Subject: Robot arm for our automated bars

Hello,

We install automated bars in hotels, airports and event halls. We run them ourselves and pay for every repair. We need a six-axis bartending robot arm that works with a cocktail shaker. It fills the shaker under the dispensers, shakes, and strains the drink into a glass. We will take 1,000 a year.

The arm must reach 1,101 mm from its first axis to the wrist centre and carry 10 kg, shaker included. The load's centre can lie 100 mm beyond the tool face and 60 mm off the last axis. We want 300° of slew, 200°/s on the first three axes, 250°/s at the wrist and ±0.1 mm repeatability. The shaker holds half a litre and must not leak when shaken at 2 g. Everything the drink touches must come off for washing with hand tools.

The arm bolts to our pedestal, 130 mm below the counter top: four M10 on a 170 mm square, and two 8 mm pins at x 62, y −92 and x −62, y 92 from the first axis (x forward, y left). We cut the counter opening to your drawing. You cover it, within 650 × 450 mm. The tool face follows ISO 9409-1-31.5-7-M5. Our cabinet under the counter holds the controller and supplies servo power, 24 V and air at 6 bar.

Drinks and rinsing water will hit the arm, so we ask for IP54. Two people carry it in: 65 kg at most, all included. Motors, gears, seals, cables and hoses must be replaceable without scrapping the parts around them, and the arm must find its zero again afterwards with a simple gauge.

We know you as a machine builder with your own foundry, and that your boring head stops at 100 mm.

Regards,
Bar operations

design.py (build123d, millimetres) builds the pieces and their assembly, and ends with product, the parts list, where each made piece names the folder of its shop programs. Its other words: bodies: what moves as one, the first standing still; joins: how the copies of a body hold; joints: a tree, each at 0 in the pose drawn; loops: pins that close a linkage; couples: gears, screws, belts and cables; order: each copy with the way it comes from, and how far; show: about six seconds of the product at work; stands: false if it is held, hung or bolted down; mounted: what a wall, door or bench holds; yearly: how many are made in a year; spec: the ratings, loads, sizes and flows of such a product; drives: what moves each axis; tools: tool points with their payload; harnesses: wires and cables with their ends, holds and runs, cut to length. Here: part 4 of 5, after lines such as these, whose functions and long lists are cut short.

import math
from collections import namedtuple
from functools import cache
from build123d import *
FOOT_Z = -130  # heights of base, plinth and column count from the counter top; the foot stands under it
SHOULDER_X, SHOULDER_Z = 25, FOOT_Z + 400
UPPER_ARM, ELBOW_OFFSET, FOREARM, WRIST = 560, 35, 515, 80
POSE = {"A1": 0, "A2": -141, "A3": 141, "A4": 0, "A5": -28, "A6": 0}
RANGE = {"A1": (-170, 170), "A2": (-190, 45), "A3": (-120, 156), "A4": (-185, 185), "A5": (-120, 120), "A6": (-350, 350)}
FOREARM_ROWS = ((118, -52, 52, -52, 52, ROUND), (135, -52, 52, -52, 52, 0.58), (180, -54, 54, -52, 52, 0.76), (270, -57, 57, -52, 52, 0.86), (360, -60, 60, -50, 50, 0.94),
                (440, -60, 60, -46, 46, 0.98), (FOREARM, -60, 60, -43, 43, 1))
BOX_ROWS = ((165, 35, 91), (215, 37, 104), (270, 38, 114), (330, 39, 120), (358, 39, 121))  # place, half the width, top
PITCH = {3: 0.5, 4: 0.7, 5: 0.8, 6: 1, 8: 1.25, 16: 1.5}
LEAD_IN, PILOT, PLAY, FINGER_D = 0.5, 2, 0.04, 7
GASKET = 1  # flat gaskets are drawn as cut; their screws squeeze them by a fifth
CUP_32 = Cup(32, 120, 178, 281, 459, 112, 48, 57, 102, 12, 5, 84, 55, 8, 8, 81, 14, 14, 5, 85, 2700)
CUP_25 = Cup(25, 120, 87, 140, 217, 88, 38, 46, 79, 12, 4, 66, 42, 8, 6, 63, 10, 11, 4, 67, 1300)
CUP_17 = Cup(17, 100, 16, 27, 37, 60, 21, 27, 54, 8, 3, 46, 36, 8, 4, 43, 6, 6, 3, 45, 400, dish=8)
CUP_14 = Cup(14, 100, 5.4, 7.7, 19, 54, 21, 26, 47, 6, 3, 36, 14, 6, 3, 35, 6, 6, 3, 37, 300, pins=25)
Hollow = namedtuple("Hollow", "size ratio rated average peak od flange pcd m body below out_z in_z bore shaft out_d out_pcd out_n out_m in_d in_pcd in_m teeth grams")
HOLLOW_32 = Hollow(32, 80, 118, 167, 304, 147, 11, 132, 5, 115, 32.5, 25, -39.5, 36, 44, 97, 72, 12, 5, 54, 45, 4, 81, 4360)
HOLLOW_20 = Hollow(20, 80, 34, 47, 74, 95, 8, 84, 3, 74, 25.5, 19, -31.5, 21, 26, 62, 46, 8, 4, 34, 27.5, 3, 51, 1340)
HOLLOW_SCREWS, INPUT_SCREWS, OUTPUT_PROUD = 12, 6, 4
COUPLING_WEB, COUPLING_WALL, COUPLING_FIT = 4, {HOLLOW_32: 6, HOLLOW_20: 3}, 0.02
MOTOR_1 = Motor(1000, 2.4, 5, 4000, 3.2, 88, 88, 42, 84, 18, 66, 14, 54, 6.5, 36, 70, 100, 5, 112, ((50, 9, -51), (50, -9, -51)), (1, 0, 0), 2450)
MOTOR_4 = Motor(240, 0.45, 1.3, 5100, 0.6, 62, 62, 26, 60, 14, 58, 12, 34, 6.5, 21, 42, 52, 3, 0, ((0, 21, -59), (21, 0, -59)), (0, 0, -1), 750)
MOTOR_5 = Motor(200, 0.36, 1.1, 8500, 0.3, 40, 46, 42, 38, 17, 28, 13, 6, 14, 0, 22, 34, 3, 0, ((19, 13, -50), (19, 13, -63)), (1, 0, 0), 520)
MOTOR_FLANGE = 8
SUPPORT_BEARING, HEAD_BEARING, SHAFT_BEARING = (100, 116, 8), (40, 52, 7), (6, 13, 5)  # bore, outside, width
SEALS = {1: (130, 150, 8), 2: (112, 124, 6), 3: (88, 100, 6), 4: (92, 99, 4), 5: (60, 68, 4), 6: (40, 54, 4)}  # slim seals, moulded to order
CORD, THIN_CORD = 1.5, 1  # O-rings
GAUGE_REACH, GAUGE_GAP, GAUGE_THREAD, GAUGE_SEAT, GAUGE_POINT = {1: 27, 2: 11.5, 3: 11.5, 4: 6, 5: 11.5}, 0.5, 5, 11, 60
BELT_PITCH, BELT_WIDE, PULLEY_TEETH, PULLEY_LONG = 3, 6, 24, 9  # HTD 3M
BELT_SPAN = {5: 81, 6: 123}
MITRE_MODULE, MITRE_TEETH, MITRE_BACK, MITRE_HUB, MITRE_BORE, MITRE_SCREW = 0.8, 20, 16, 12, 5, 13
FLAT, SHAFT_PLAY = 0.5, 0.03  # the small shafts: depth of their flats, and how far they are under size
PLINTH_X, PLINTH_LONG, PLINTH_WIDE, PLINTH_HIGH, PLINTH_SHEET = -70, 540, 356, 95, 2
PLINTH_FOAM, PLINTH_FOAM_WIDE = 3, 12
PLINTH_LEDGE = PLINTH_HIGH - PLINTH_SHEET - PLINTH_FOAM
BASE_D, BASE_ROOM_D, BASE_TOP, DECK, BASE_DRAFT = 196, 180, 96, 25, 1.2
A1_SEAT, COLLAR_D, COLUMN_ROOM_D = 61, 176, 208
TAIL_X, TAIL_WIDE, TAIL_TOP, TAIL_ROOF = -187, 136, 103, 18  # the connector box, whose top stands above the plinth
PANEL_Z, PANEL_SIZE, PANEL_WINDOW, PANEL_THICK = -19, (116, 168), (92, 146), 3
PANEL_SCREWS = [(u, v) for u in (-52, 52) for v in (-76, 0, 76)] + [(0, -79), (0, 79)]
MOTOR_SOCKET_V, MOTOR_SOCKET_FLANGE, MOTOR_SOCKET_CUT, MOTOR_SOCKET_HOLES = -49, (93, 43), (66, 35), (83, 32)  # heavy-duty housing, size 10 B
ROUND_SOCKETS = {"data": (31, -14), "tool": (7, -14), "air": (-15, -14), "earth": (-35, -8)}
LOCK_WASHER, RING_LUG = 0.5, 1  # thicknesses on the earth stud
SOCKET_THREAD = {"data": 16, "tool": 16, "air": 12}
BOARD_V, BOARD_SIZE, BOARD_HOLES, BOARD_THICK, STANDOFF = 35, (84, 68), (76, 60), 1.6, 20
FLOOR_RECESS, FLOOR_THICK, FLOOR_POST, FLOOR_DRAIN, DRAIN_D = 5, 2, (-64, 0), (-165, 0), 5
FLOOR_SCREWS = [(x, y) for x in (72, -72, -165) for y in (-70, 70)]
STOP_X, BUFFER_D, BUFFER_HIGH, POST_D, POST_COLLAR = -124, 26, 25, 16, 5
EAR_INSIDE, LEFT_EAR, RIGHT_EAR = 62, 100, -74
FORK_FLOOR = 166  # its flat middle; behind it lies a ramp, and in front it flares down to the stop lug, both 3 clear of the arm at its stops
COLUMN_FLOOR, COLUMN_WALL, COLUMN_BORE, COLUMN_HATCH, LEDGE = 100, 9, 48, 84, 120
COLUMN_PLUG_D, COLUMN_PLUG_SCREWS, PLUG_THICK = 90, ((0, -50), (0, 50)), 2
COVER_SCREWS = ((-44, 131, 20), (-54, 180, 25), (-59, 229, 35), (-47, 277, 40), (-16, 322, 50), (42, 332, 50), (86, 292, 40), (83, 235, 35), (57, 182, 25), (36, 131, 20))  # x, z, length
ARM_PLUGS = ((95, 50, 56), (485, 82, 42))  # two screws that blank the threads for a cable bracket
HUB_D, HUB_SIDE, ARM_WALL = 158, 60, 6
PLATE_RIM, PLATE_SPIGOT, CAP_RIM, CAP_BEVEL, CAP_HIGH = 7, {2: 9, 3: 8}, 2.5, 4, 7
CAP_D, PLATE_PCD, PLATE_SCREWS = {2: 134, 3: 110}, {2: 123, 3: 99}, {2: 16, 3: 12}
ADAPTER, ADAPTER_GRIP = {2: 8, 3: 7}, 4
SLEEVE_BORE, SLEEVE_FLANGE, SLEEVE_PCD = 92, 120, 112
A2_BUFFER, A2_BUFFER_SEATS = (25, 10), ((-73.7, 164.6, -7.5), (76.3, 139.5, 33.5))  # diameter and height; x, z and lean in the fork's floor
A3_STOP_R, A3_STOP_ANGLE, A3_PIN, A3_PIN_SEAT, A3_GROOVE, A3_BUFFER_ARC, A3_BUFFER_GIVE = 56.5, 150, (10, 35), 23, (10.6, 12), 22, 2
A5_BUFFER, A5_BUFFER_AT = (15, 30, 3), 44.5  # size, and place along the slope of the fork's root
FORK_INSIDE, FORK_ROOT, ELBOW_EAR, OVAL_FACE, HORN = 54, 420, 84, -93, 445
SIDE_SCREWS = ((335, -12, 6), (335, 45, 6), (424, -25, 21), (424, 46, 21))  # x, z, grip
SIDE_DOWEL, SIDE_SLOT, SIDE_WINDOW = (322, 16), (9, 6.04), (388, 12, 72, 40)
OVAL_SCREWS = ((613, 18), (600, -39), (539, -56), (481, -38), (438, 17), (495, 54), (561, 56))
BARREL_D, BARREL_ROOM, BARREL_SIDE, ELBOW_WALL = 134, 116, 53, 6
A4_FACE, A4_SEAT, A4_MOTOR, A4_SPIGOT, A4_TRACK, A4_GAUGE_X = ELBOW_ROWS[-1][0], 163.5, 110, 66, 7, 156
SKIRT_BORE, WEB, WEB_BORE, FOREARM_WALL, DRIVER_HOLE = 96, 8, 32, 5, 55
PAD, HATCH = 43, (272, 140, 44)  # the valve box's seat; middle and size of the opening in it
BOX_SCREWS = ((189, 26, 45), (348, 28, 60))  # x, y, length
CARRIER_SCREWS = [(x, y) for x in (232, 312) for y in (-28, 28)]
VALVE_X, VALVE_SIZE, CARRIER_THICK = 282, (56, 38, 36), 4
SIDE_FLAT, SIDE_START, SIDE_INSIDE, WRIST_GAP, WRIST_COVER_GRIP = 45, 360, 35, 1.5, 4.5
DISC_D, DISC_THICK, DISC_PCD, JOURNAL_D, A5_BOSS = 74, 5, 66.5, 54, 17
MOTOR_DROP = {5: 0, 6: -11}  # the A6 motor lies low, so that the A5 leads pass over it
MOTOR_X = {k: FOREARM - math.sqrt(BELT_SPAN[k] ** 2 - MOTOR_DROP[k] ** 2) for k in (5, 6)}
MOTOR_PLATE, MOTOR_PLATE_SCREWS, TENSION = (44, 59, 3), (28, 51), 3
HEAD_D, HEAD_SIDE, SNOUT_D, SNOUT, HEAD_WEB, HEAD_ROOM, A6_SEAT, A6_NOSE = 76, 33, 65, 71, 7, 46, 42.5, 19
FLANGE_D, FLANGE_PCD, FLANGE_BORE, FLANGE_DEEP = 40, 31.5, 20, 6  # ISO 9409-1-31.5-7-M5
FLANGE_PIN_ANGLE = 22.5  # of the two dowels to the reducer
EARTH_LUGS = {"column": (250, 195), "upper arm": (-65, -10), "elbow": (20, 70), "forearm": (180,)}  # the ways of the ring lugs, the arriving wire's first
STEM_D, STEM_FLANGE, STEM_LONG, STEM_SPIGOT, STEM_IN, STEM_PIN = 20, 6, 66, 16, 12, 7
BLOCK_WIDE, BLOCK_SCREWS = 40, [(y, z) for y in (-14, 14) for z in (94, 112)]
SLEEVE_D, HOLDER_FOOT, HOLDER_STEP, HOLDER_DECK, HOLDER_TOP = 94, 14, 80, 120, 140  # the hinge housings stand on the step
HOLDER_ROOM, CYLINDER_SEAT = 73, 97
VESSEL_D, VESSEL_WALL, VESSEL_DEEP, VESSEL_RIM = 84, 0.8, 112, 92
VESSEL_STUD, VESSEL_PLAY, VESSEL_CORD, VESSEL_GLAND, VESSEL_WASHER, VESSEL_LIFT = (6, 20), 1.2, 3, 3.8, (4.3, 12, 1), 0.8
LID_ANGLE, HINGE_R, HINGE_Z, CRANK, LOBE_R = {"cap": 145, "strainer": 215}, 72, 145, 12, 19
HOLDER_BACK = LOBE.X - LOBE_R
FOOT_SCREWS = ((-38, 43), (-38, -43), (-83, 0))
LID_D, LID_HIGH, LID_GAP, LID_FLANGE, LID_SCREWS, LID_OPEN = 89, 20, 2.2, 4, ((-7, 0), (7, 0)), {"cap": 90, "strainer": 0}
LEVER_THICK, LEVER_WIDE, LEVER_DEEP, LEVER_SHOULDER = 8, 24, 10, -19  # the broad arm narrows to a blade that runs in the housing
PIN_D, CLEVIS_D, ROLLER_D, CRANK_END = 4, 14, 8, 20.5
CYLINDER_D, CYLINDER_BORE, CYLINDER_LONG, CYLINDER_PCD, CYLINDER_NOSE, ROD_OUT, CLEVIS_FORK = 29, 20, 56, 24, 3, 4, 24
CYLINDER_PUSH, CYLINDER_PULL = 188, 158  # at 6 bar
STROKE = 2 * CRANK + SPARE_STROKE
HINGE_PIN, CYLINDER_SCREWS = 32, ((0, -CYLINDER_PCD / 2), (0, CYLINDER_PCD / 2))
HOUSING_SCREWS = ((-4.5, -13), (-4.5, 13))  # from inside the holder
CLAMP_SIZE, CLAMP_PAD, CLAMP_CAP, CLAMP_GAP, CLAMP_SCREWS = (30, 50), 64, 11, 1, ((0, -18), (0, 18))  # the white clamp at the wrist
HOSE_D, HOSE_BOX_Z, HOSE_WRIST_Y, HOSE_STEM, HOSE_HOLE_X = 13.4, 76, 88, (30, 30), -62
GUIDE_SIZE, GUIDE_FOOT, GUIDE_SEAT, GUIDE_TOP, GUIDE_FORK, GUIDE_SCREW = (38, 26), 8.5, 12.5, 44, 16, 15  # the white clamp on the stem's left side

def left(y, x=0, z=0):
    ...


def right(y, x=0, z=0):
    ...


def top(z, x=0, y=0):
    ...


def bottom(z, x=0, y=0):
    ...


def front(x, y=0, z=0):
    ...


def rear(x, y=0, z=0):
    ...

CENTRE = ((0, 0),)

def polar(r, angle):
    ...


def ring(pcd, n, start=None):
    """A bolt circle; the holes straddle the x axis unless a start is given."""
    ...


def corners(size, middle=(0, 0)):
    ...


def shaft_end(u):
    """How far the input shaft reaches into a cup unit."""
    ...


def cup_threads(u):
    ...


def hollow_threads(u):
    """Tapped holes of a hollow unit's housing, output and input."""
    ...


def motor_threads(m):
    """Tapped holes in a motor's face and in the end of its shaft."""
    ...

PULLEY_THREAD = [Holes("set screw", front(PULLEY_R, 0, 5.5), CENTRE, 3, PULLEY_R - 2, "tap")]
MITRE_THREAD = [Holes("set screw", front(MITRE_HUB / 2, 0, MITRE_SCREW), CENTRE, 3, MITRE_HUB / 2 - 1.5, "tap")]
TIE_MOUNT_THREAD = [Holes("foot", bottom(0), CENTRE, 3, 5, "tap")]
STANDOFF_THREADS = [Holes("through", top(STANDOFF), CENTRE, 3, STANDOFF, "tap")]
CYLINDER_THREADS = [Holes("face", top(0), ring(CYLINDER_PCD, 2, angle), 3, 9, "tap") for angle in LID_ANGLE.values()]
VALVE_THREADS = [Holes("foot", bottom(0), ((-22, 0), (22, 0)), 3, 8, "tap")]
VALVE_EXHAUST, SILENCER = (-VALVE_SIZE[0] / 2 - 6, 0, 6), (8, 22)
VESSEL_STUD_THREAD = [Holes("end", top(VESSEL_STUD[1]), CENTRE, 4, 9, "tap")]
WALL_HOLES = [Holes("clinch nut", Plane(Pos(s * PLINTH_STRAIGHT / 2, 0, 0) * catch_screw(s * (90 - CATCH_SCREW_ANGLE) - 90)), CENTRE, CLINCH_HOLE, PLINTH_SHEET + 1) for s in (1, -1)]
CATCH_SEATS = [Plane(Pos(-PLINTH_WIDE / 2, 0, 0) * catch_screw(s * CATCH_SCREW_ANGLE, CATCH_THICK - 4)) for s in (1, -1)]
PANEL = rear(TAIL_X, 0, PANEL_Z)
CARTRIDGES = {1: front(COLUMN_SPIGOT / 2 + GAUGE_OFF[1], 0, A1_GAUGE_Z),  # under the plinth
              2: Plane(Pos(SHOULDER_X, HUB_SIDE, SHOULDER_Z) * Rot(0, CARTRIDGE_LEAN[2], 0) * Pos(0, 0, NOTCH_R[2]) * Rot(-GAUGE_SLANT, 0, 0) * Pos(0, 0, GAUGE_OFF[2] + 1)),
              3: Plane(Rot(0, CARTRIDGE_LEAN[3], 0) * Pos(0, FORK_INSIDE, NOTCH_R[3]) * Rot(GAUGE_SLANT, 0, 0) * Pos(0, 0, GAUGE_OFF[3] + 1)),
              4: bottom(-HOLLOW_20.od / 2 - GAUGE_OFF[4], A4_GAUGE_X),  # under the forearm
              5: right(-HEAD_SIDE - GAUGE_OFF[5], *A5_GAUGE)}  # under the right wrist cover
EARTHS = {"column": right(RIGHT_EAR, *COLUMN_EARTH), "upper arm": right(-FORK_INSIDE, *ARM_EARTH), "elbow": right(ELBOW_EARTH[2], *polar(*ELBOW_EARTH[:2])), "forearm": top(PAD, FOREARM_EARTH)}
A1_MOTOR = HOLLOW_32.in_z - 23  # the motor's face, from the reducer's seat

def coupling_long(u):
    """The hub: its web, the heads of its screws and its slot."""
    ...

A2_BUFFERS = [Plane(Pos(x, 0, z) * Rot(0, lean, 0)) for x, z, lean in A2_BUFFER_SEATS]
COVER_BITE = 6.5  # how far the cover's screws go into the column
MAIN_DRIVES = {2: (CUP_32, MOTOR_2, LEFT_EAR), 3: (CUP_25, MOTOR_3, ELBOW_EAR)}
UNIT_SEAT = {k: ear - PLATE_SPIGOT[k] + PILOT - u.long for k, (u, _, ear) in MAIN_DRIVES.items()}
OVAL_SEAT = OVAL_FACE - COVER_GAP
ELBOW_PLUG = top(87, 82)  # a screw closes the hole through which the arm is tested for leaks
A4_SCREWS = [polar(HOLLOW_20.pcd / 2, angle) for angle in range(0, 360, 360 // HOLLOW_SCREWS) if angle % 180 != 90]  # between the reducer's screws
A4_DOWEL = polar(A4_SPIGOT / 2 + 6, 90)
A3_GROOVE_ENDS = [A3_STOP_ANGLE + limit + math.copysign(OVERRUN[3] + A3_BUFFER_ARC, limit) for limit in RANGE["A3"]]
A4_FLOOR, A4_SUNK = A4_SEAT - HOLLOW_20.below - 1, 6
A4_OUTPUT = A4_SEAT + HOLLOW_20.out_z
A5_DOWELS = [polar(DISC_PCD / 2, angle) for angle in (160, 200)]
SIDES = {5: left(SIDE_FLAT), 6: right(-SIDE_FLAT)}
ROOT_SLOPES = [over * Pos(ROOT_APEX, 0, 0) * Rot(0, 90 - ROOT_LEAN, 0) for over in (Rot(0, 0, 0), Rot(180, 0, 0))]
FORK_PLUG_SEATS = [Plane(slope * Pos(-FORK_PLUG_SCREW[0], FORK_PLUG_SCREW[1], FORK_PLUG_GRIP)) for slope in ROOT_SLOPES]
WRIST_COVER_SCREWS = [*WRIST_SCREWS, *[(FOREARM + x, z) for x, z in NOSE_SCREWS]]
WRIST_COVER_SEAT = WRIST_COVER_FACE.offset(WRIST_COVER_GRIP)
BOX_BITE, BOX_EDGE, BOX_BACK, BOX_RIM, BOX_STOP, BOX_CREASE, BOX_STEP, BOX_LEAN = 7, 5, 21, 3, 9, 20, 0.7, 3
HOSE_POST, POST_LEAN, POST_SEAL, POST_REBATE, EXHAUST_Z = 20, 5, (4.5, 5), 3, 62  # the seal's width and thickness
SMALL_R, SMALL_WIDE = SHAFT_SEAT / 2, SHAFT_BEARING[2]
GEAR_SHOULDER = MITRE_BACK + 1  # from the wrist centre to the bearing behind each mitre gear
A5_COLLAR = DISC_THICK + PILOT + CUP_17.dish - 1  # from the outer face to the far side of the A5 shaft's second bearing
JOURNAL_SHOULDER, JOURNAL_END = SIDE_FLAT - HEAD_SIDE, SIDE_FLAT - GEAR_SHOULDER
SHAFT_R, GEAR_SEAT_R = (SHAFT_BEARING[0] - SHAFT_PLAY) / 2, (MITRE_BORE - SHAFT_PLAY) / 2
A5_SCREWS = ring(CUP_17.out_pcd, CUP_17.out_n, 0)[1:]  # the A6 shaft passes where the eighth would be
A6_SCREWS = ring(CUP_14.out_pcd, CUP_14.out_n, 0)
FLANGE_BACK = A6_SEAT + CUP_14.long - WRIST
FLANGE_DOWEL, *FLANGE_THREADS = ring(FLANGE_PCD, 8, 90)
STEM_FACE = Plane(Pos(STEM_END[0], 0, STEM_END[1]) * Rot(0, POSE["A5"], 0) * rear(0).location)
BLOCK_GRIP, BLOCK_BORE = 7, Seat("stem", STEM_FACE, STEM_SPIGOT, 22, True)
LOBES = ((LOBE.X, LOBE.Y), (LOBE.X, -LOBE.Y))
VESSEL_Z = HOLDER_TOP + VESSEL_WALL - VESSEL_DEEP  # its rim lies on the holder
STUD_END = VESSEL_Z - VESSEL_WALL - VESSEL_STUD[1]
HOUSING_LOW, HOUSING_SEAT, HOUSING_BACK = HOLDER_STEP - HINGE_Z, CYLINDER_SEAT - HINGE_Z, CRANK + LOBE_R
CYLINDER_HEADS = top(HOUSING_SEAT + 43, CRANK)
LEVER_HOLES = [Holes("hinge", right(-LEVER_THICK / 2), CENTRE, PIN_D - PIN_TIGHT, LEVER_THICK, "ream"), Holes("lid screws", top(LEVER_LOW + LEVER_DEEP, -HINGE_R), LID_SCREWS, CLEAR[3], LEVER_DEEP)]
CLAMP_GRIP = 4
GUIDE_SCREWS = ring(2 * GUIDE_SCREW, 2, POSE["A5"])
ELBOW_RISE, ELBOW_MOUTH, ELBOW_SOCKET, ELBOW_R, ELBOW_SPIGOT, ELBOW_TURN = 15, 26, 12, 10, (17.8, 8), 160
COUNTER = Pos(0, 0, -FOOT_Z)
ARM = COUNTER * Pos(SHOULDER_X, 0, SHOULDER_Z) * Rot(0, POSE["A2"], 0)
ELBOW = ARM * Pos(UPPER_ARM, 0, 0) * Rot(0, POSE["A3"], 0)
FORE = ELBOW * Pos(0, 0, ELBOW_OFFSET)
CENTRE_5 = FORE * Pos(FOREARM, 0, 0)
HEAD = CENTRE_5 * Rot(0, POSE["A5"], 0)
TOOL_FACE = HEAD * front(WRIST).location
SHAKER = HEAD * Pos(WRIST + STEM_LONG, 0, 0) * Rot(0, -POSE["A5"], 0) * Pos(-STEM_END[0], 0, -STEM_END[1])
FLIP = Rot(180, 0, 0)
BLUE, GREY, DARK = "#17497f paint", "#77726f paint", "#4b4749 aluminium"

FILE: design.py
CASTING, ALLOY, SHEET, STEEL, STAINLESS = "aluminium A356", "aluminium 6061-T6", "aluminium 5052-H32", "alloy steel 42CrMo4", "stainless steel 303"
ACETAL, NYLON, FILLED_NYLON, COVER_PLASTIC = "acetal (POM)", "PA6", "PA6-GF30", "PC-ABS"
RUSTLESS = " stainless"  # screws and pins that drinks and rinsing water reach
PIECES, PLACES, BODIES, JOINS, ORDER = {}, {}, {"base": []}, [], []


def made(material, finish, **more):
    return {"material": material, "finish": finish, **more}


def female(holes):
    return [{"male": False, "d": f.d, "pitch": PITCH[f.d], "from": f.plane.from_local_coords((*p, 0)), "to": f.plane.from_local_coords((*p, -f.depth))} for f in holes for p in f.points]


def bought(name, material, finish, grams, holes=(), **more):
    return {"bought": name, "material": material, "finish": finish, "grams": round(grams, 1), **({"threads": female(holes)} if holes else {}), **more}


def standard(name, grade):
    return {"bought": name, **({"material": "stainless steel 304", "finish": "stainless steel"} if grade else {})}


def male(d, pitch, start, end):
    return [{"male": True, "d": d, "pitch": pitch, "from": [0, 0, start], "to": [0, 0, end]}]


def at(frame, plane, points=CENTRE):
    return [frame * plane.location * Pos(*p) for p in points]


def fit(name, spec, moves_with, places):
    """Enters copies of a piece, and gives their names."""
    places = [places] if isinstance(places, Location) else places
    PIECES[name] = spec if "bought" in spec else {"folder": name.lower().replace(" ", "_"), **spec}
    known = PLACES.setdefault(name, [])
    copies = [f"{name}-{len(known) + k + 1}" for k in range(len(places))]
    known += places
    BODIES.setdefault(moves_with, []).extend(copies)
    return copies


def screws(norm, m, length, moves_with, places, grade=""):
    """Cap screws are of class 12.9 and the others of 10.9, unless stainless; those in metal go in with medium thread locker.
    The screws of the lids and the vessel have a nylon patch instead, as these come off for washing.
    Those that pass through PC-ABS or enter its inserts go in dry, with an all-round nylon coat to DIN 267-28 that locks and seals them."""
    kind = {"ISO4762": "Cap", "ISO7380": "Button", "ISO10642": "Countersunk", "ISO4026": "Set"}[norm]
    return fit(f"{kind} screw M{m}x{length}{grade}", standard(f"{norm} M{m}x{length}", grade), moves_with, places)


def dowels(d, length, moves_with, places, grade=""):
    # The locating pins are m6 in reamed H7 holes and go in with retaining compound; both are drawn at the nominal size
    return fit(f"Dowel {d}x{length}{grade}", standard(f"ISO2338 {d}x{length}", grade), moves_with, places)


def clinch_nuts(sheet, places):
    return join(fit("Clinch nut M4", {"bought": "CLINCH M4"}, "base", places), sheet, "press")


def bearing(name, size, inner_with, outer_with, place):
    bore, od, wide = size
    grams = 4.3e-3 * (od ** 2 - bore ** 2) * wide
    contact = "four-point" if size is SUPPORT_BEARING else "radial"
    spec = {"bought": "BEARING 686"} if size is SHAFT_BEARING else bought(f"thin section bearing {bore} x {od} x {wide}, {contact}, sealed", "bearing steel", "bright steel", grams / 2)
    return [*fit(f"{name} inner ring", spec, inner_with, place), *fit(f"{name} outer ring", spec, outer_with, place)]


def lip_seal(axis, moves_with, place, housing):
    shaft, od, wide = SEALS[axis]
    seal = fit(f"A{axis} lip seal", bought(f"radial shaft seal {shaft} x {od} x {wide}, NBR", "rubber NBR", "black rubber", 1e-3 * (od ** 2 - shaft ** 2) * wide), moves_with, place)
    return join(seal, housing, "press")


def sealant(name, grams, moves_with, place):
    spec = bought("formed-in-place gasket: neutral-cure silicone sealant from the cartridge, food grade", "silicone", "black rubber", grams)
    return put(fit(name, spec, moves_with, place), in_place="poured")


def o_ring(axis, u, moves_with, place):
    return fit(f"A{axis} O-ring", {"bought": f"ORING {u.o_ring}x{CORD}"}, moves_with, place * Pos(0, 0, 0.4 * CORD))


def motor(name, m, fixed_with, turns_with, place):
    title = f"{'hollow-shaft ' if m.bore else ''}AC servo motor 230 V {m.watts} W, {m.torque} N m, {m.amps} A, up to {m.rpm} rpm, with resolver and spring-applied brake of {m.holds} N m"
    face, end = motor_threads(m)
    rotor, stator = (0.41, 0.22) if m.bore else (0.34, 0.29)
    parts = (("housing", "aluminium", "black paint", 0.16, face), ("rotor", "steel with neodymium magnets", "bright steel", rotor, end), ("stator", "laminated steel and copper", "copper", stator, ()),
             ("brake", "steel", "zinc steel", 0.15, ()), ("resolver", "steel", "dark grey paint", 0.06, ()))
    return [fit(f"{name} {part}", bought(title, material, finish, share * m.grams, holes), turns_with if part == "rotor" else fixed_with, place)[0]
            for part, material, finish, share, holes in parts]


def cup_unit(axis, u, fixed_with, output_with, input_with, place, output_place):
    title = f"{'short-cup ' * (u.size < 20)}strain wave reducer with crossed roller output, size {u.size}, {u.ratio} to 1, {u.average} N m on average, {u.rated} N m at 2000 rpm"
    return [*fit(f"A{axis} reducer housing", bought(title, "alloy steel", "grey steel", 0.55 * u.grams), fixed_with, place),
            *fit(f"A{axis} reducer flexspline", bought(title, "alloy steel", "bright steel", 0.28 * u.grams, cup_threads(u)), output_with, output_place),
            *fit(f"A{axis} wave generator", bought(title, "bearing steel", "bright steel", 0.17 * u.grams), input_with, place)]


def hollow_unit(axis, u, fixed_with, output_with, input_with, place):
    title = f"hollow-shaft strain wave reducer with crossed roller output, size {u.size}, {u.ratio} to 1, {u.average} N m on average, {u.rated} N m at 2000 rpm"
    case, out, into = hollow_threads(u)
    return [*fit(f"A{axis} reducer housing", bought(title, "alloy steel", "grey steel", 0.7 * u.grams, case), fixed_with, place),
            *fit(f"A{axis} reducer output", bought(title, "bearing steel", "bright steel", 0.2 * u.grams, out), output_with, place),
            *fit(f"A{axis} wave generator", bought(title, "alloy steel", "bright steel", 0.1 * u.grams, into), input_with, place)]


def join(copies, other, how):
    JOINS.extend([copy, other[0], how] for copy in copies)
    return copies


def point(frame, *xyz):
    return (frame * Pos(*xyz)).position


def way(frame, *xyz):
    return point(frame, *xyz) - frame.position


def put(copies, travel=0, along=None, **more):
    """A step of the order: the copies come from travel away, along their own z unless another way is given."""
    if not travel:
        return {"put": copies, **more}
    name, _, number = copies[0].rpartition("-")
    along = Vector(along) if along else way(PLACES[name][int(number) - 1], 0, 0, 1)
    return {"put": copies, "from": along * math.copysign(1, travel), "travel": abs(travel), **more}


def aside(name, steps, travel, along):
    """A sub-assembly that is built on the bench and then put in."""
    return [{"group": name, "steps": steps}, put([f"@{name}"], travel, along)]


UP, LEFT, AHEAD = (0, 0, 1), (0, 1, 0), (1, 0, 0)
A1_FRAME = COUNTER * Pos(0, 0, A1_SEAT) * Rot(0, 0, 180)
PANEL_FRAME = COUNTER * PANEL.offset(GASKET).location
SOCKET_FRAME = PANEL_FRAME * Pos(0, MOTOR_SOCKET_V, PANEL_THICK + GASKET)
BONDS = {link: frame * EARTHS[link].location for link, frame in zip(EARTHS, (COUNTER, ARM, ELBOW, FORE))}
LOCK_WASHER_SPEC = bought("toothed lock washer 4.3 x 8", "spring steel", "zinc steel", 0.1)
BOARD_FRAME = PANEL_FRAME * Pos(0, BOARD_V, -STANDOFF) * Rot(0, 180, 0)
MOTOR_AT = {1: A1_FRAME * Pos(0, 0, A1_MOTOR), 2: ARM * left(UNIT_SEAT[2] - ADAPTER[2]).location * Rot(0, 0, -30), 3: ELBOW * left(UNIT_SEAT[3] - ADAPTER[3]).location,
            4: FORE * front(A4_MOTOR).location,
            **{k: FORE * SIDES[k].location * Pos(MOTOR_X[k], MOTOR_DROP[k], -MOTOR_PLATE[2]) * Rot(0, 0, turn) for k, turn in ((5, 180), (6, 180))}}


def coupling(axis, u, seat):
    """The ring goes on in grease; the motor's slot is lined up with it by eye, through the hollow shaft."""
    rotor, face = f"A{axis} rotor", seat * Pos(0, 0, u.in_z)
    return [put(fit(f"A{axis} coupling", made(STEEL, "blackened steel"), rotor, face), -20),
            put(screws("ISO4762", u.in_m, 8, rotor, at(face, bottom(-COUPLING_WEB), ring(u.in_pcd, INPUT_SCREWS))), 35),
            put(fit(f"A{axis} Oldham ring", made(ACETAL, "white plastic"), rotor, face * Pos(0, 0, -coupling_long(u))), -20)]


def fit_base():
    u = HOLLOW_32
    base = fit("Base", made(CASTING, BLUE), "base", COUNTER)
    unit, servo = hollow_unit(1, u, "base", "column", "A1 rotor", A1_FRAME), motor("A1 motor", MOTOR_1, "base", "A1 rotor", MOTOR_AT[1])
    stop, floor = COUNTER * Pos(STOP_X, 0, TAIL_TOP - 1), FOOT_Z + FLOOR_RECESS - FLOOR_THICK
    ORDER.extend([
        put(base),
        *aside("A1 drive", [put(unit), *coupling(1, u, A1_FRAME),
                            put(fit("A1 motor adapter", made(ALLOY, "aluminium"), "base", A1_FRAME), -45), put(servo, -30),
                            put(screws("ISO4762", 5, 45, "base", at(MOTOR_AT[1], bottom(-MOTOR_FLANGE), ring(MOTOR_1.pcd, 4))), 130)], 200, UP),
        put(screws("ISO4762", u.m, 20, "base", at(A1_FRAME, top(u.flange), ring(u.pcd, HOLLOW_SCREWS))), 70),
        put(lip_seal(1, "base", COUNTER * Pos(0, 0, BASE_TOP - SEALS[1][2]), base), 30),
        put(fit("Stop buffer", bought("hollow polyurethane buffer 26 x 16 x 25, 90 Shore A", "TPU", "white plastic", 10), "base", stop), 30),
        put(fit("Stop post", made(STAINLESS, "stainless steel"), "base", stop), 40),
        put(screws("ISO4762", 8, 45, "base", stop * Pos(0, 0, BUFFER_HIGH + POST_COLLAR)), 60),
        put(cartridge(1, "base", COUNTER), 60),
        *aside("floor plate", [put(fit("Floor plate", made("galvanised steel DX51D", "zinc steel"), "base", COUNTER * Pos(0, 0, floor))),
                               put(fit("Tie mount", bought("screw-on cable tie mount with M3 insert", "PA6", "black plastic", 2.5, TIE_MOUNT_THREAD), "base", COUNTER * Pos(*FLOOR_POST, floor + FLOOR_THICK)), 20),
                               put(screws("ISO7380", 3, 6, "base", at(COUNTER, bottom(floor, *FLOOR_POST))), 20)], -40, UP),
        put(screws("ISO7380", 4, 8, "base", at(COUNTER, bottom(floor), FLOOR_SCREWS)), 25)])


def cartridge(axis, moves_with, frame):
    reach = GAUGE_REACH[axis]
    name = "Short zeroing cartridge" if reach < 10 else "Zeroing cartridge" if reach < 20 else "Long zeroing cartridge"
    spec = bought(f"gauge cartridge M6 with cap, reach {reach}", "stainless steel", "dark grey paint", 4, threads=male(6, 1, 0, -GAUGE_THREAD))
    return fit(name, spec, moves_with, frame * CARTRIDGES[axis].location)


def earth_screw(link):
    return [put(fit("Earth lock washer", LOCK_WASHER_SPEC, link, BONDS[link]), 40),
            put(fit("Earth screw", {"bought": "ISO7380 M4x10"}, link, BONDS[link] * Pos(0, 0, LOCK_WASHER + RING_LUG * len(EARTH_LUGS[link]))), 40)]


def fit_plinth():
    frame, halves = COUNTER * Pos(PLINTH_X, 0, 0), (Rot(0, 0, 0), Rot(0, 0, 180))
    for side, half, over in zip(("right", "left"), halves, (Rot(0, 0, 0), FLIP)):
        wall = fit("Plinth wall", made(SHEET, BLUE), "base", frame * half)
        plate = fit("Plinth top", made(SHEET, BLUE), "base", frame * Pos(0, 0, PLINTH_HIGH - PLINTH_SHEET / 2) * over)
        seal = fit("Plinth seal", made("foam", "black rubber"), "base", frame * Pos(0, 0, PLINTH_LEDGE + PLINTH_FOAM / 2) * over)
        join(seal, ["Base-1"], "rests")  # on the ledge, where the column's overhang keeps it
        ORDER.extend(aside(f"{side} plinth half", [
            put(wall), *(put(clinch_nuts(wall, frame * half * f.plane.offset(-PLINTH_SHEET).location * FLIP), 20) for f in WALL_HOLES), put(join(plate, wall, "weld"), 20, UP),
            put(join(fit("Plinth lip", made("aluminium 6063-T6", BLUE), "base", frame * half), wall, "weld"), -190, way(half, *LEFT)),
            put(join(seal, plate, "glue"), 130, way(half, *LEFT))], -200, way(half, *LEFT)))
    for half in halves:
        end = frame * half * Pos(PLINTH_LONG / 2, 0, 0)
        ORDER.extend([put(fit("Plinth catch", made(COVER_PLASTIC, BLUE), "base", end), 30, way(half, *AHEAD)),
                      *(put(screws("ISO7380", 4, 14, "base", at(end, seat), RUSTLESS), 25) for seat in CATCH_SEATS)])


def fit_column():
    column = fit("Column", made(CASTING, BLUE), "column", COUNTER)
    bumper = bought("polyurethane buffer {} x {} with stud M6 x 10, 90 Shore A".format(*A2_BUFFER), "TPU", "black rubber", 12, threads=male(6, 1, 0, -10))
    ORDER.extend([
        *aside("column", [put(column), put(join(fit("A1 seal track", made(ALLOY, "aluminium"), "column", COUNTER), column, "press"), -30)], 80, UP), put(cartridge(2, "column", COUNTER), 30),
        *(put(fit("A2 buffer", bumper, "column", at(COUNTER, seat)), 30) for seat in A2_BUFFERS),
        *earth_screw("column"),
        put(screws("ISO4762", 5, 20, "column", at(COUNTER, top(COLUMN_FLOOR), ring(HOLLOW_32.out_pcd, HOLLOW_32.out_n))), 280),
        put(join(fit("A1 guide tube", made(NYLON, "white plastic"), "column", COUNTER * Pos(0, 0, COLUMN_FLOOR)), column, "glue"), 440),
        sealant("Column plug seal", 0.4, "column", COUNTER * Pos(0, 0, FORK_FLOOR)),
        put(fit("Column plug", made(COVER_PLASTIC, BLUE), "column", COUNTER * Pos(0, 0, FORK_FLOOR)), 200),
        put(screws("ISO7380", 4, 8, "column", at(COUNTER, top(FORK_FLOOR + PLUG_THICK), COLUMN_PLUG_SCREWS), RUSTLESS), 200)])


def fit_main_drive(axis, hub, carrier, frame, ear):
    """Motor and reducer turn with the hub; the reducer's output is bolted to the carrier's ear."""
    (u, m, _), rotor = MAIN_DRIVES[axis], f"A{axis} rotor"
    seat = MOTOR_AT[axis] * Pos(0, 0, ADAPTER[axis])
    unit = cup_unit(axis, u, hub, carrier, rotor, seat, ear * Pos(0, 0, PILOT - PLATE_SPIGOT[axis] - u.long))
    ORDER.extend([
        *aside(f"A{axis} drive", [put(motor(f"A{axis} motor", m, hub, rotor, MOTOR_AT[axis])),
                                  put(fit(f"A{axis} motor adapter", made(ALLOY, "aluminium"), hub, seat), 40),
                                  put(screws("ISO4762", m.m, 2 * m.m + 2, hub, at(MOTOR_AT[axis], top(ADAPTER_GRIP), ring(m.pcd, 4))), 45),
                                  put(o_ring(axis, u, hub, seat), 30), put(unit, 30),
                                  put(screws("ISO4762", u.end_m, 12, rotor, seat * Pos(0, 0, shaft_end(u) + 2.5)), 60)], 200, LEFT),
        put(screws("ISO4762", u.m, {2: 65, 3: 55}[axis], hub, at(seat, top(u.high), ring(u.pcd, u.n))), 110),
        put(fit(f"A{axis} output plate", made(STAINLESS, "stainless steel"), carrier, ear), 50),
        put(screws("ISO4762", u.out_m, {2: 16, 3: 14}[axis], carrier, at(ear, top(PLATE_RIM - u.out_m - 0.5), ring(u.out_pcd, u.out_n))), 60),
        put(screws("ISO4762", 4, 12, carrier, at(ear, top(PLATE_RIM - 4.2), ring(PLATE_PCD[axis], PLATE_SCREWS[axis]))), 50),
        put(fit(f"A{axis} joint cap", made(ALLOY, "aluminium"), carrier, ear * Pos(0, 0, PLATE_RIM)), 40),
        put(screws("ISO7380", 6, 12, carrier, ear * Pos(0, 0, PLATE_RIM + 3)), 40)])


def fit_upper_arm():
    ear, side = COUNTER * left(LEFT_EAR, SHOULDER_X, SHOULDER_Z).location, COUNTER * right(RIGHT_EAR, SHOULDER_X, SHOULDER_Z).location
    arm = fit("Upper arm", made(CASTING, BLUE), "upper arm", ARM)
    rings = bearing("Support bearing", SUPPORT_BEARING, "column", "upper arm", ARM * left(-HUB_SIDE).location)
    sleeve = fit("Bearing sleeve", made(STEEL, "blackened steel"), "column", side * FLIP)
    join(rings[1:], arm, "press")
    ORDER.extend([
        put(lip_seal(2, "column", COUNTER * left(EAR_INSIDE, SHOULDER_X, SHOULDER_Z).location, ["Column-1"]), path=[[0, -30, 0], [0, 0, 160]]),
        *aside("upper arm", [put(arm), put(rings, -30), *earth_screw("upper arm"),
                             put(screws("ISO7380", 5, 6, "upper arm", [ARM * left(y, x, z).location for x, y, z in ARM_PLUGS], RUSTLESS), 30)], 200, UP),
        put(sleeve, -60), put(screws("ISO10642", 3, 12, "column", at(side, top(0), ring(SLEEVE_PCD, 6))), 50)])
    fit_main_drive(2, "upper arm", "column", ARM, ear)

def fit_elbow():
    housing = fit("Elbow housing", made(CASTING, BLUE), "elbow", ELBOW)
    side = fit("Side piece", made(CASTING, BLUE), "upper arm", ARM)
    rings = bearing("Support bearing", SUPPORT_BEARING, "upper arm", "elbow", ELBOW * left(-BARREL_SIDE).location)
    join(rings[1:], housing, "press")
    groove = ELBOW * right(BARREL_SIDE - A3_GROOVE[1] / 2).location
    buffers = fit("A3 buffer", made("rubber", "black rubber"), "elbow", [groove * Rot(0, 0, angle) * over for angle, over in zip(A3_GROOVE_ENDS, (Rot(0, 0, 0), FLIP))])  # polyurethane, 95 Shore A
    # The stop pin is m6 and is pressed into a hole reamed 9.98; the pin is drawn at the nominal size
    stop_pin = bought("hardened dowel pin {} m6 x {}, steel, ISO 8734".format(*A3_PIN), "hardened steel, 60 HRC", "ground steel", 21.6)
    ORDER.extend([
        put(lip_seal(3, "upper arm", ARM * left(FORK_INSIDE, UPPER_ARM).location, ["Upper arm-1"]), -180),
        put(join(fit("Dowel {}x{}".format(*A3_PIN), stop_pin, "upper arm", at(ARM, right(FORK_INSIDE + A3_PIN_SEAT, UPPER_ARM), [polar(A3_STOP_R, A3_STOP_ANGLE)])), ["Upper arm-1"], "press"), 180),
        put(join(dowels(6, 14, "upper arm", at(ARM, right(7 - FORK_INSIDE), [SIDE_DOWEL])), ["Upper arm-1"], "press"), 70),
        *aside("elbow housing", [put(housing), put(rings, -30), *earth_screw("elbow"), put(cartridge(3, "elbow", ELBOW), 40), put(join(buffers, housing, "glue"), 30, LEFT)], -170, LEFT),
        put(screws("ISO7380", 8, 10, "elbow", at(ELBOW, ELBOW_PLUG)), 30), put(side, -70, LEFT),
        *(put(screws("ISO4762", 8, grip + 14, "upper arm", at(ARM, right(-FORK_INSIDE - grip, x, z))), 80) for x, z, grip in SIDE_SCREWS)])  # tightened once the drive is bolted up
    fit_main_drive(3, "elbow", "upper arm", ELBOW, ARM * left(ELBOW_EAR, UPPER_ARM).location)


def fit_forearm():
    u, axis = HOLLOW_20, FORE * front(0).location
    seat = axis * Pos(0, 0, A4_SEAT)
    wrist = fit("Wrist body", made(CASTING, BLUE), "forearm", FORE)
    ORDER.extend([
        put(join(dowels(4, 12, "elbow", axis * Pos(*A4_DOWEL, A4_FACE - 6)), ["Elbow housing-1"], "press"), 20),
        *aside("A4 motor", [put(fit("A4 motor adapter", made(ALLOY, "aluminium"), "elbow", axis)),
                            put(lip_seal(4, "forearm", axis * Pos(0, 0, FOREARM_ROWS[0][0]), wrist), -20),  # a split shim in the seam backs it when the skirt is drawn on
                            put(motor("A4 motor", MOTOR_4, "elbow", "A4 rotor", MOTOR_AT[4]), -25),
                            put(screws("ISO4762", 3, 10, "elbow", at(MOTOR_AT[4], top(5), ring(MOTOR_4.pcd, 4))), 70)], 90, AHEAD),
        put(screws("ISO4762", 4, 50, "elbow", at(seat, top(-A4_SUNK), A4_SCREWS)), 70),
        *aside("A4 reducer", [put(hollow_unit(4, u, "elbow", "forearm", "A4 rotor", seat)), *coupling(4, u, seat)], 70, AHEAD),
        put(screws("ISO4762", u.m, 16, "elbow", at(seat, top(u.flange), ring(u.pcd, HOLLOW_SCREWS))), 40),
        *aside("wrist body", [put(wrist), put(join(fit("A4 guide tube", made(NYLON, "white plastic"), "forearm", axis * Pos(0, 0, A4_OUTPUT)), wrist, "glue"), -110)], 150, AHEAD),
        put(screws("ISO4762", u.out_m, 14, "forearm", at(axis, top(A4_OUTPUT + WEB), ring(u.out_pcd, u.out_n))), 390),  # through the fork's root
        put(cartridge(4, "forearm", FORE), 20), *earth_screw("forearm"),
        sealant("Fork plug seal", 0.3, "forearm", FORE),
        put(fit("Fork plug", made(COVER_PLASTIC, BLUE), "forearm", FORE), 120, AHEAD),
        *(put(screws("ISO7380", 3, 6, "forearm", at(FORE, seat), RUSTLESS), 80) for seat in FORK_PLUG_SEATS),
        put(join(fit("A5 buffer", made("rubber NBR", "black rubber"), "forearm", [FORE * slope * Pos(-A5_BUFFER_AT, 0, 0) for slope in ROOT_SLOPES]), wrist, "glue"), 120, AHEAD)])


def mitre_gear(moves_with, place):
    spec = bought(f"mitre gear, module {MITRE_MODULE}, {MITRE_TEETH} teeth, hardened, bore {MITRE_BORE}", "steel", "blackened steel", 8, MITRE_THREAD)
    return [put(fit("Mitre gear", spec, moves_with, place), -20),
            put(screws("ISO4026", 3, 4, moves_with, at(place, front(GEAR_SEAT_R - FLAT + 4, 0, MITRE_SCREW))), 45)]


def pulley(moves_with, place, travel):
    spec = bought(f"timing pulley HTD 3M, {PULLEY_TEETH} teeth, one flange, bore 6", "aluminium", "aluminium", 8, PULLEY_THREAD)
    return [put(fit("Pulley", spec, moves_with, place), travel),
            put(screws("ISO4026", 3, 6, moves_with, at(place, front(SHAFT_R - FLAT + 6, 0, 5.5))), 14)]


def shaft_bearings(shaft, turns_with, housing, fixed_with, place):
    rings = bearing("Shaft bearing", SHAFT_BEARING, turns_with, fixed_with, place)
    join(rings[:1], shaft, "glue"), join(rings[1:], housing, "press")  # the shaft slides in with retaining compound
    return rings


def small_unit(axis, u, fixed_with, output_with, seat):
    unit = cup_unit(axis, u, fixed_with, output_with, f"A{axis} input", seat, seat * Rot(0, 0, 180 / u.out_n - POSE[f"A{axis}"]))
    return [put(o_ring(axis, u, fixed_with, seat), 20), put(unit, 25), put(screws("ISO4762", u.end_m, 8, f"A{axis} input", seat * Pos(0, 0, shaft_end(u) + 2.5)), 35)]


def fit_wrist():
    near, far, snout = CENTRE_5 * left(-SIDE_FLAT).location, CENTRE_5 * right(SIDE_FLAT).location, HEAD * front(0).location
    cross = CENTRE_5 * right(0).location * Rot(0, 0, 180 / MITRE_TEETH - POSE["A5"])
    head = fit("Wrist head", made(CASTING, BLUE), "head", HEAD)
    a5_disc = fit("A5 adapter", made(STAINLESS, "stainless steel"), "forearm", far)
    a6_disc = fit("A6 adapter", made(ALLOY, "aluminium"), "head", snout)
    journal = fit("Wrist journal", made("aluminium 7075-T6", "aluminium"), "forearm", near)
    a5_shaft = fit("A5 input shaft", made(STEEL, "blackened steel"), "A5 input", far)
    a6_shaft = fit("A6 input shaft", made(STEEL, "blackened steel"), "A6 input", snout)
    cross_shaft = fit("Cross shaft", made(STEEL, "blackened steel"), "cross shaft", cross)
    rings = bearing("Head bearing", HEAD_BEARING, "forearm", "head", near * Pos(0, 0, JOURNAL_SHOULDER))
    join(rings[1:], head, "press")
    ORDER.extend([
        *aside("wrist head", [put(head), put(lip_seal(5, "head", HEAD * left(HEAD_SIDE - SEALS[5][2]).location, head), 20)], 100, AHEAD),
        *aside("A5 reducer", [put(a5_disc), put(shaft_bearings(a5_shaft, "A5 input", a5_disc, "forearm", far), -15),
                              put(shaft_bearings(a5_shaft, "A5 input", a5_disc, "forearm", far * Pos(0, 0, A5_COLLAR - SMALL_WIDE)), 15), put(a5_shaft, 30),
                              *small_unit(5, CUP_17, "forearm", "head", far * Pos(0, 0, DISC_THICK)),
                              put(screws("ISO4762", 3, 25, "forearm", at(far, top(DISC_THICK + CUP_17.high), ring(CUP_17.pcd, CUP_17.n))), 40)], 110, LEFT),
        put(join(dowels(3, 10, "forearm", at(far, top(0), A5_DOWELS)), ["Wrist body-1"], "press"), -80),
        put(screws("ISO10642", 3, 10, "forearm", at(far, bottom(0), ring(DISC_PCD, 4))), 80),
        put(screws("ISO7380", 4, 12, "head", at(HEAD, right(HEAD_WEB), A5_SCREWS)), 130), put(rings, -80),
        *aside("cross shaft", [put(journal), put(shaft_bearings(cross_shaft, "cross shaft", journal, "forearm", near), -15),
                               put(shaft_bearings(cross_shaft, "cross shaft", journal, "forearm", near * Pos(0, 0, JOURNAL_END - SMALL_WIDE)), 15),
                               put(cross_shaft, -50), *mitre_gear("cross shaft", cross)], -110, LEFT),
        put(cartridge(5, "forearm", CENTRE_5), 80),  # its pin clocks the journal in the ear
        put(screws("ISO10642", 3, 10, "forearm", at(near, bottom(0), ring(DISC_PCD, 4))), 80),
        *aside("A6 reducer", [put(a6_disc), put(shaft_bearings(a6_shaft, "A6 input", a6_disc, "head", snout * Pos(0, 0, GEAR_SHOULDER)), -15),
                              put(shaft_bearings(a6_shaft, "A6 input", a6_disc, "head", snout * Pos(0, 0, A6_SEAT + PILOT - SMALL_WIDE)), 15),
                              put(a6_shaft, -50), *mitre_gear("A6 input", snout), *small_unit(6, CUP_14, "head", "tool", snout * Pos(0, 0, A6_SEAT)),
                              put(join(dowels(3, 8, "tool", at(TOOL_FACE, top(FLANGE_BACK - 5), ring(CUP_14.pins, 2, FLANGE_PIN_ANGLE))), ["A6 reducer flexspline-1"], "press"), 15)], 80, way(snout, *UP)),
        put(screws("ISO4762", 3, 30, "head", at(snout, top(A6_SEAT + CUP_14.high), ring(CUP_14.pcd, CUP_14.n))), 50),
        put(lip_seal(6, "head", snout * Pos(0, 0, SNOUT) * FLIP, head), -20),
        put(fit("Tool flange", made(STAINLESS, "stainless steel"), "tool", TOOL_FACE), 20),
        put(screws("ISO4762", 3, 10, "tool", at(TOOL_FACE, top(-FLANGE_DEEP), A6_SCREWS)), 30)])
    for axis, shaft, driven in ((5, "A5 input", far * FLIP), (6, "cross shaft", cross * Pos(0, 0, SIDE_FLAT))):
        face, rotor = MOTOR_AT[axis], f"A{axis} rotor"
        run = face * Pos(0, 0, MOTOR_PLATE[2] + 2.5) * Rot(0, 0, 180 - math.degrees(math.asin(MOTOR_DROP[axis] / BELT_SPAN[axis])))
        long = 2 * BELT_SPAN[axis] + PULLEY_TEETH * BELT_PITCH
        belt = bought(f"timing belt round-tooth 3 mm, {BELT_WIDE} wide, endless, {long} long, {long // BELT_PITCH} teeth", "rubber", "black rubber", long / 75, flexible=True)
        ORDER.extend([
            *aside(f"A{axis} motor", [put(motor("Wrist motor", MOTOR_5, "forearm", rotor, face)), put(fit("Motor plate", made("stainless steel 304", "stainless steel"), "forearm", face), 25),
                                      put(screws("ISO10642", 3, 8, "forearm", at(face, top(MOTOR_PLATE[2]), ring(MOTOR_5.pcd, 4))), 30),
                                      *pulley(rotor, face * Pos(0, 0, MOTOR_5.out) * FLIP, -20)], 150, way(face, *UP)),
            *pulley(shaft, driven, 70),
            put(fit(f"A{axis} belt", belt, "forearm", run), in_place="wound"),  # the endless belt is laid on with the motor slid toward the wrist
            put(screws("ISO7380", 3, 8, "forearm", at(face, top(MOTOR_PLATE[2]), corners(MOTOR_PLATE_SCREWS))), 80)])


HINGES = {lid: SHAKER * Rot(0, 0, angle) * Pos(HINGE_R, 0, HINGE_Z) for lid, angle in LID_ANGLE.items()}
CYLINDERS = {lid: SHAKER * Pos(x, y, CYLINDER_SEAT) * Rot(0, 0, math.copysign(90, -y)) for lid, (x, y) in zip(LID_ANGLE, LOBES)}
STEM_CLAMP = HEAD * Pos(WRIST + HOSE_STEM[0], 0, 0) * Rot(0, -POSE["A5"], 0)
HOSE_ELBOW = SHAKER * Pos(HOSE_HOLE_X, 0, HOLDER_DECK) * Rot(0, 0, ELBOW_TURN)
SILENCER_AT = FORE * rear(BOX_ROWS[0][0], 0, EXHAUST_Z).location
VALVES = FORE * Pos(VALVE_X, 0, PAD + CARRIER_THICK)


def fit_lid(lid):
    """A cylinder lifts the clevis, whose roller runs in the lever's slot and shuts the lid."""
    hinge, cylinder, rod_body = HINGES[lid], CYLINDERS[lid], f"{lid} rod"
    lever, lift = hinge * Rot(0, LID_OPEN[lid], 0), Pos(0, 0, CRANK * (1 + math.tan(math.radians(45 - LID_OPEN[lid]))))
    seat, title = lever * Pos(-HINGE_R, 0, -LID_GAP), f"round-body double-acting air cylinder, made to order, bore {CYLINDER_BORE}, stroke {STROKE}, with rod wiper, throttled push-in ports and end switches, {CYLINDER_PUSH} N at 6 bar"
    unit = [*fit("Lid cylinder barrel", bought(title, "aluminium", "aluminium", 70, CYLINDER_THREADS), "tool", cylinder),
            *fit("Lid cylinder rod", bought(title, "stainless steel", "bright steel", 25, threads=male(5, 0.8, ROD_OUT, ROD_OUT + 7)), rod_body, cylinder * lift)]
    disc = fit("Sealing cap" if lid == "cap" else "Strainer", made("stainless steel 304", "stainless steel"), lid, seat)
    seal = join(fit(f"{lid.capitalize()} seal", made("silicone", "light grey plastic", folder="lid_seal"), lid, seat), disc, "snap")
    nose_ring = fit("Cylinder O-ring", {"bought": f"ORING {CLEVIS_D + 1}x{THIN_CORD}"}, "tool", cylinder * Pos(0, 0, 0.4 * THIN_CORD))
    block = fit("Hinge block", made(ALLOY, DARK), "tool", hinge)
    clevis = fit("Clevis", made(STAINLESS, "stainless steel"), rod_body, hinge * lift * Pos(CRANK, 0, HOUSING_SEAT + ROD_OUT))
    arm = fit("Lid lever", made(ALLOY, DARK), lid, lever)
    roller = bought(f"plain roller {PIN_D} x {ROLLER_D} x {LEVER_THICK}, food-grade PEEK", "PEEK", "#b9a98a plastic", 0.4)
    outward = math.copysign(50, LID_ANGLE[lid] - 180)
    inner, outer = (put(screws("ISO4762", 3, 50, "tool", at(hinge, CYLINDER_HEADS, [p]), RUSTLESS), 180)
                    for p in sorted(CYLINDER_SCREWS, key=lambda p: p[1] * outward))  # the outer screw shuts the clevis pin's way in
    return [put(block, 160), put(screws("ISO4762", 3, 14, "tool", at(hinge, bottom(HOLDER_ROOM - HINGE_Z), HOUSING_SCREWS), RUSTLESS), 90),
            put(nose_ring, -100), put(unit, -130), inner, put(clevis, 160),
            *aside(f"{lid} lever", [put(arm), put(fit("Crank roller", roller, rod_body, at(hinge * lift, left(-LEVER_THICK / 2, CRANK, -CRANK))), 20)], 140, UP),
            put(join(dowels(PIN_D, HINGE_PIN, lid, at(hinge, left(-HINGE_PIN / 2)), RUSTLESS), arm, "press"), outward),
            put(join(dowels(PIN_D, 12, rod_body, at(hinge * lift, left(-6, CRANK, -CRANK)), RUSTLESS), clevis, "press"), outward), outer], [
            *aside(lid, [put(disc), put(seal, -15)], 110, way(seat, -1, 0, 0)),
            put(screws("ISO7380", 3, 14, lid, at(lever, LEVER_HOLES[1].plane, LID_SCREWS), RUSTLESS), 30)]


def fit_shaker():
    holder = fit("Holder", made(ALLOY, GREY), "tool", SHAKER)
    block = fit("Stem block", made(ALLOY, GREY), "tool", SHAKER)
    pin = STEM_FACE.from_local_coords((0, 0, -STEM_PIN))
    vessel = fit("Vessel", made("stainless steel 304", "stainless steel"), "tool", SHAKER * Pos(0, 0, VESSEL_Z))
    stud = bought("weld stud {} x {}, tapped M4, stainless".format(*VESSEL_STUD), "stainless steel 304", "stainless steel", 3.6, VESSEL_STUD_THREAD)
    (strainer_drive, strainer), (cap_drive, cap) = fit_lid("strainer"), fit_lid("cap")
    ORDER.extend([
        put(join(dowels(5, 10, "tool", TOOL_FACE * Pos(*FLANGE_DOWEL, -5.5), RUSTLESS), ["Tool flange-1"], "press"), 20),
        put(fit("Stem", made(STAINLESS, "stainless steel"), "tool", TOOL_FACE), 20),
        put(screws("ISO4762", 5, 12, "tool", at(TOOL_FACE, top(STEM_FLANGE), ring(FLANGE_PCD, 4)), RUSTLESS), 95),
        put(fit("Stem clamp", made(FILLED_NYLON, "white plastic"), "tool", STEM_CLAMP), 40, LEFT),
        put(screws("ISO4762", 3, 8, "tool", at(STEM_CLAMP, left(GUIDE_SEAT), GUIDE_SCREWS), RUSTLESS), 50),
        *aside("holder", [put(holder), put(fit("Vessel O-ring", {"bought": f"ORING {VESSEL_D}x{VESSEL_CORD}"}, "tool", SHAKER * Pos(0, 0, HOLDER_TOP - VESSEL_GLAND + VESSEL_CORD / 2)), 20),
                          *aside("vessel", [put(vessel), put(join(fit("Vessel stud", stud, "tool", at(SHAKER, bottom(VESSEL_Z - VESSEL_WALL))), vessel, "weld"), 20)], 150, UP),
                          put(join(fit("Hose elbow", made(COVER_PLASTIC, GREY), "tool", HOSE_ELBOW), holder, "glue"), 40),
                          *strainer_drive, *cap_drive, put(join(block, ["Stem-1"], "glue"), -30, AHEAD),
                          put(screws("ISO4762", 4, 12, "tool", at(SHAKER, rear(HOLDER_BACK - BLOCK_GRIP), BLOCK_SCREWS), RUSTLESS), 40)], 40, way(TOOL_FACE, *UP)),
        put(join(dowels(PIN_D, BLOCK_WIDE, "tool", at(SHAKER, left(-BLOCK_WIDE / 2, pin.X, pin.Z)), RUSTLESS), block, "press"), -130),
        *strainer, *cap])


def fit_valves():
    title = "valve terminal, two 5/2 valves, 24 V 1 W, four sensor inputs, push-in ports, ducted exhaust"
    silencer = bought("exhaust silencer with check valve, cartridge {} x {}, push-in for 4 mm tube".format(*SILENCER), "brass", "nickel", 5)
    carrier = fit("Valve carrier", made(FILLED_NYLON, "dark grey plastic"), "forearm", FORE)
    ORDER.extend([
        put(join(fit("Valve box gasket", made("foam", "black rubber"), "forearm", FORE), ["Wrist body-1"], "glue"), 60),  # self-adhesive
        *aside("valves", [put(carrier), put(join(fit("Silencer", silencer, "forearm", SILENCER_AT), carrier, "glue"), 40),
                          put(join(fit("Post seal", made("foam", "black rubber"), "forearm", FORE), carrier, "glue"), 60),
                          put(fit("Valve block", bought(title, "aluminium", "light grey plastic", 190, VALVE_THREADS), "forearm", VALVES), 60),
                          put(screws("ISO7380", 3, 10, "forearm", at(VALVES, bottom(-CARRIER_THICK), VALVE_THREADS[0].points)), 25)], 40, UP),
        put(screws("ISO7380", 3, 10, "forearm", at(FORE, top(PAD + CARRIER_THICK), CARRIER_SCREWS)), 60)])


def fit_covers():
    for name, side, half in (("Left", 1, FLIP), ("Right", -1, Rot(0, 0, 0))):
        ORDER.extend([put(fit("Wrist gasket", made("foam", "white plastic"), "forearm", FORE * half), 25 * side, LEFT),
                      put(fit(f"{name} wrist cover", made(COVER_PLASTIC, BLUE), "forearm", FORE * half), 25 * side, LEFT),
                      put(screws("ISO7380", 3, 10, "forearm", at(FORE * half, WRIST_COVER_SEAT, WRIST_COVER_SCREWS), RUSTLESS), 25)])
    inserts = fit("Insert M3", {"bought": "INSERT M3x6"}, "forearm", at(CENTRE_5, left(CLAMP_PAD), CLAMP_SCREWS))
    ORDER.extend([put(join(inserts, ["Left wrist cover-1"], "press"), 60),  # set with heat
                  put(fit("Wrist clamp", made(FILLED_NYLON, "white plastic"), "forearm", CENTRE_5), 70, LEFT)])
    fit_valves()
    ORDER.extend([put(fit("Wrist clamp cap", made(FILLED_NYLON, "white plastic"), "forearm", CENTRE_5), 70, LEFT),
                  put(screws("ISO4762", 3, 35, "forearm", at(CENTRE_5, left(HOSE_WRIST_Y + CLAMP_GAP + CLAMP_GRIP), CLAMP_SCREWS), RUSTLESS), 80)])
    fit_panel()
    ORDER.extend([
        put(fit("Holder foot", made(COVER_PLASTIC, GREY), "tool", SHAKER), -30),
        put(screws("ISO7380", 4, 16, "tool", at(SHAKER, bottom(5), FOOT_SCREWS), RUSTLESS), 30),
        put(fit("Vessel washer", bought("large washer ISO 7093, {} x {} x {}".format(*VESSEL_WASHER), "stainless steel 304", "stainless steel", 0.8), "tool", at(SHAKER, bottom(STUD_END))), 30),
        put(screws("ISO7380", 4, 8, "tool", at(SHAKER, bottom(STUD_END - VESSEL_WASHER[2])), RUSTLESS), 30),
        put(fit("Valve box", made(COVER_PLASTIC, BLUE), "forearm", FORE), 60),
        *(put(screws("ISO4762", 4, length, "forearm", at(FORE, top(PAD + length - BOX_BITE), ((x, -y), (x, y)))), 100) for x, y, length in BOX_SCREWS),
        put(fit("Elbow gasket", made("foam", "white plastic"), "upper arm", ARM), -30, LEFT),
        put(fit("Elbow cover", made(COVER_PLASTIC, "#0c0c10 paint"), "upper arm", ARM), -30, LEFT),
        put(screws("ISO7380", 3, 12, "upper arm", at(ARM, right(OVAL_SEAT - 3), OVAL_SCREWS), RUSTLESS), 30),
        put(fit("Shoulder gasket", made("rubber EPDM", "white plastic"), "column", COUNTER), -70, LEFT),
        put(fit("Shoulder cover", made(CASTING, BLUE), "column", COUNTER), -70, LEFT),
        put([screws("ISO4762", 4, length, "column", at(COUNTER, right(RIGHT_EAR + COVER_BITE - length, x, z)), RUSTLESS)[0] for x, z, length in COVER_SCREWS], 90)])


EARTH = PANEL_FRAME * Pos(*ROUND_SOCKETS["earth"])


def fit_panel():
    face = PANEL_FRAME * Pos(0, 0, PANEL_THICK)
    plate, holes = fit("Connector plate", made(SHEET, "aluminium"), "base", PANEL_FRAME), corners(BOARD_HOLES, (0, BOARD_V))
    steps = [put(plate), put(clinch_nuts(plate, at(PANEL_FRAME, bottom(0, 0, MOTOR_SOCKET_V), corners(MOTOR_SOCKET_HOLES))), 20)]
    for key, name, title, nose in (("data", "Data socket", "M12 panel socket with leads and O-ring, 4 pins, 24 V, M16 x 1.5", 12), ("tool", "Tool signal socket", "M12 panel socket with screened leads and O-ring, 12 pins, 24 V, M16 x 1.5", 12),
                                   ("air", "Air inlet", "push-in bulkhead fitting for 3 mm tube, M12 x 1.5, 10 bar", 9)):
        m, place = SOCKET_THREAD[key], Pos(*ROUND_SOCKETS[key])
        nut = bought(f"lock nut M{m} x 1.5", "brass", "nickel", m / 6, threads=[{**male(m, 1.5, 0, 3)[0], "male": False}])
        steps += [put(fit(name, bought(title, "brass", "nickel", m * m / 12, threads=male(m, 1.5, 0, -10)), "base", face * place), 40),
                  put(fit(f"Lock nut M{m}", nut, "base", PANEL_FRAME * place * FLIP), 25)]
    steps += [put(fit("Socket gasket", made("rubber EPDM", "black rubber"), "base", face * Pos(0, MOTOR_SOCKET_V)), 40),
              put(fit("Motor socket", bought("heavy-duty bulkhead socket 10 B, 42 pins, 250 V 10 A", "aluminium", "grey paint", 190), "base", SOCKET_FRAME), 40),
              put(screws("ISO7380", 4, 12, "base", at(SOCKET_FRAME, top(4), corners(MOTOR_SOCKET_HOLES))), 45),
              put(fit("Earth stud", {"bought": "ISO4762 M4x10"}, "base", EARTH * Pos(0, 0, PANEL_THICK)), 45),
              put(fit("Earth lock washer", LOCK_WASHER_SPEC, "base", EARTH * FLIP), 25),
              put(fit("Earth nut", {"bought": "ISO4032 M4"}, "base", at(EARTH, bottom(-LOCK_WASHER - RING_LUG))), 25),
              put(fit("Standoff", bought(f"hexagon standoff M3 x {STANDOFF}, 5.5 across flats", "brass", "nickel", 3.2, STANDOFF_THREADS), "base", at(PANEL_FRAME, top(-STANDOFF), holes)), -30),
              put(screws("ISO7380", 3, 8, "base", at(face, top(0), holes)), 45),
              put(fit("Resolver board", made("FR4", "green"), "base", BOARD_FRAME), 20),
              put(screws("ISO7380", 3, 8, "base", at(BOARD_FRAME, top(BOARD_THICK), corners(BOARD_HOLES))), 20)]
    ORDER.extend([put(fit("Panel gasket", made("rubber EPDM", "black rubber"), "base", at(COUNTER, PANEL)), 30),
                  *aside("connector plate", steps, -50, AHEAD),
                  put(fit("Earth lock washer", LOCK_WASHER_SPEC, "base", at(face, top(0), PANEL_SCREWS[:2])), 40),  # these two screws earth the base
                  put(screws("ISO7380", 4, 12, "base", at(face, top(LOCK_WASHER), PANEL_SCREWS[:2]) + at(face, top(0), PANEL_SCREWS[2:])), 40)])


for stage in (fit_base, fit_column, fit_upper_arm, fit_elbow, fit_forearm, fit_wrist, fit_shaker, fit_covers, fit_plinth):
    stage()


# ================================================================ joints and drives
def hinge(name, on, moves, frame, axis, **more):
    return {"name": name, "type": "hinge", "on": on, "moves": moves, "at": frame.position, "axis": way(frame, *axis), **more}


LINKS = ("base", "column", "upper arm", "elbow", "forearm", "head", "tool")
AXES = ((COUNTER * Pos(0, 0, A1_SEAT + 12), UP), (ARM, LEFT), (ELBOW, LEFT), (FORE * Pos(A4_SEAT + 10, 0, 0), AHEAD), (CENTRE_5, LEFT), (HEAD * Pos(A6_SEAT + 18, 0, 0), AHEAD))
UNITS = (HOLLOW_32, CUP_32, CUP_25, HOLLOW_20, CUP_17, CUP_14)
JOINTS = [hinge(name, LINKS[k], LINKS[k + 1], *AXES[k], range=[v - POSE[name] for v in RANGE[name]]) for k, name in enumerate(POSE)]
JOINTS += [hinge(f"A{k} rotor", on, f"A{k} rotor", *AXES[k - 1]) for k, on in ((1, "base"), (2, "upper arm"), (3, "elbow"), (4, "elbow"))]
JOINTS += [hinge("A5 input", "forearm", "A5 input", CENTRE_5 * Pos(0, SIDE_FLAT, 0), LEFT), hinge("A6 input", "head", "A6 input", *AXES[5]),
           hinge("cross shaft", "head", "cross shaft", CENTRE_5 * Pos(0, -HEAD_SIDE, 0), LEFT),  # it runs on A5 in the forearm's journal; its angle counts from the head
           *(hinge(f"A{k} rotor", "forearm", f"A{k} rotor", Pos(MOTOR_AT[k].position), LEFT) for k in (5, 6))]

# Where the circular spline is held, the input turns against the output; on A2 and A3 the flexspline is held.
COUPLES = [{"follows": f"A{k} {'rotor' if k < 5 else 'input'}", "drive": f"A{k}", "ratio": u.ratio * (1 if k in (2, 3) else -1), "unit": True,
            "between": [f"A{k} wave generator-1", f"A{k} reducer {'output' if isinstance(u, Hollow) else 'flexspline'}-1"]} for k, u in enumerate(UNITS, 1)]
COUPLES += [{"follows": "cross shaft", "drive": "A6 input", "ratio": 1, "between": ["Mitre gear-1", "Mitre gear-2"]},
            {"follows": "A5 rotor", "drive": "A5 input", "between": ["Pulley-1", "Pulley-2"], "belt": "A5 belt-1"},
            {"follows": "A6 rotor", "drive": "cross shaft", "between": ["Pulley-3", "Pulley-4"], "belt": "A6 belt-1"}]
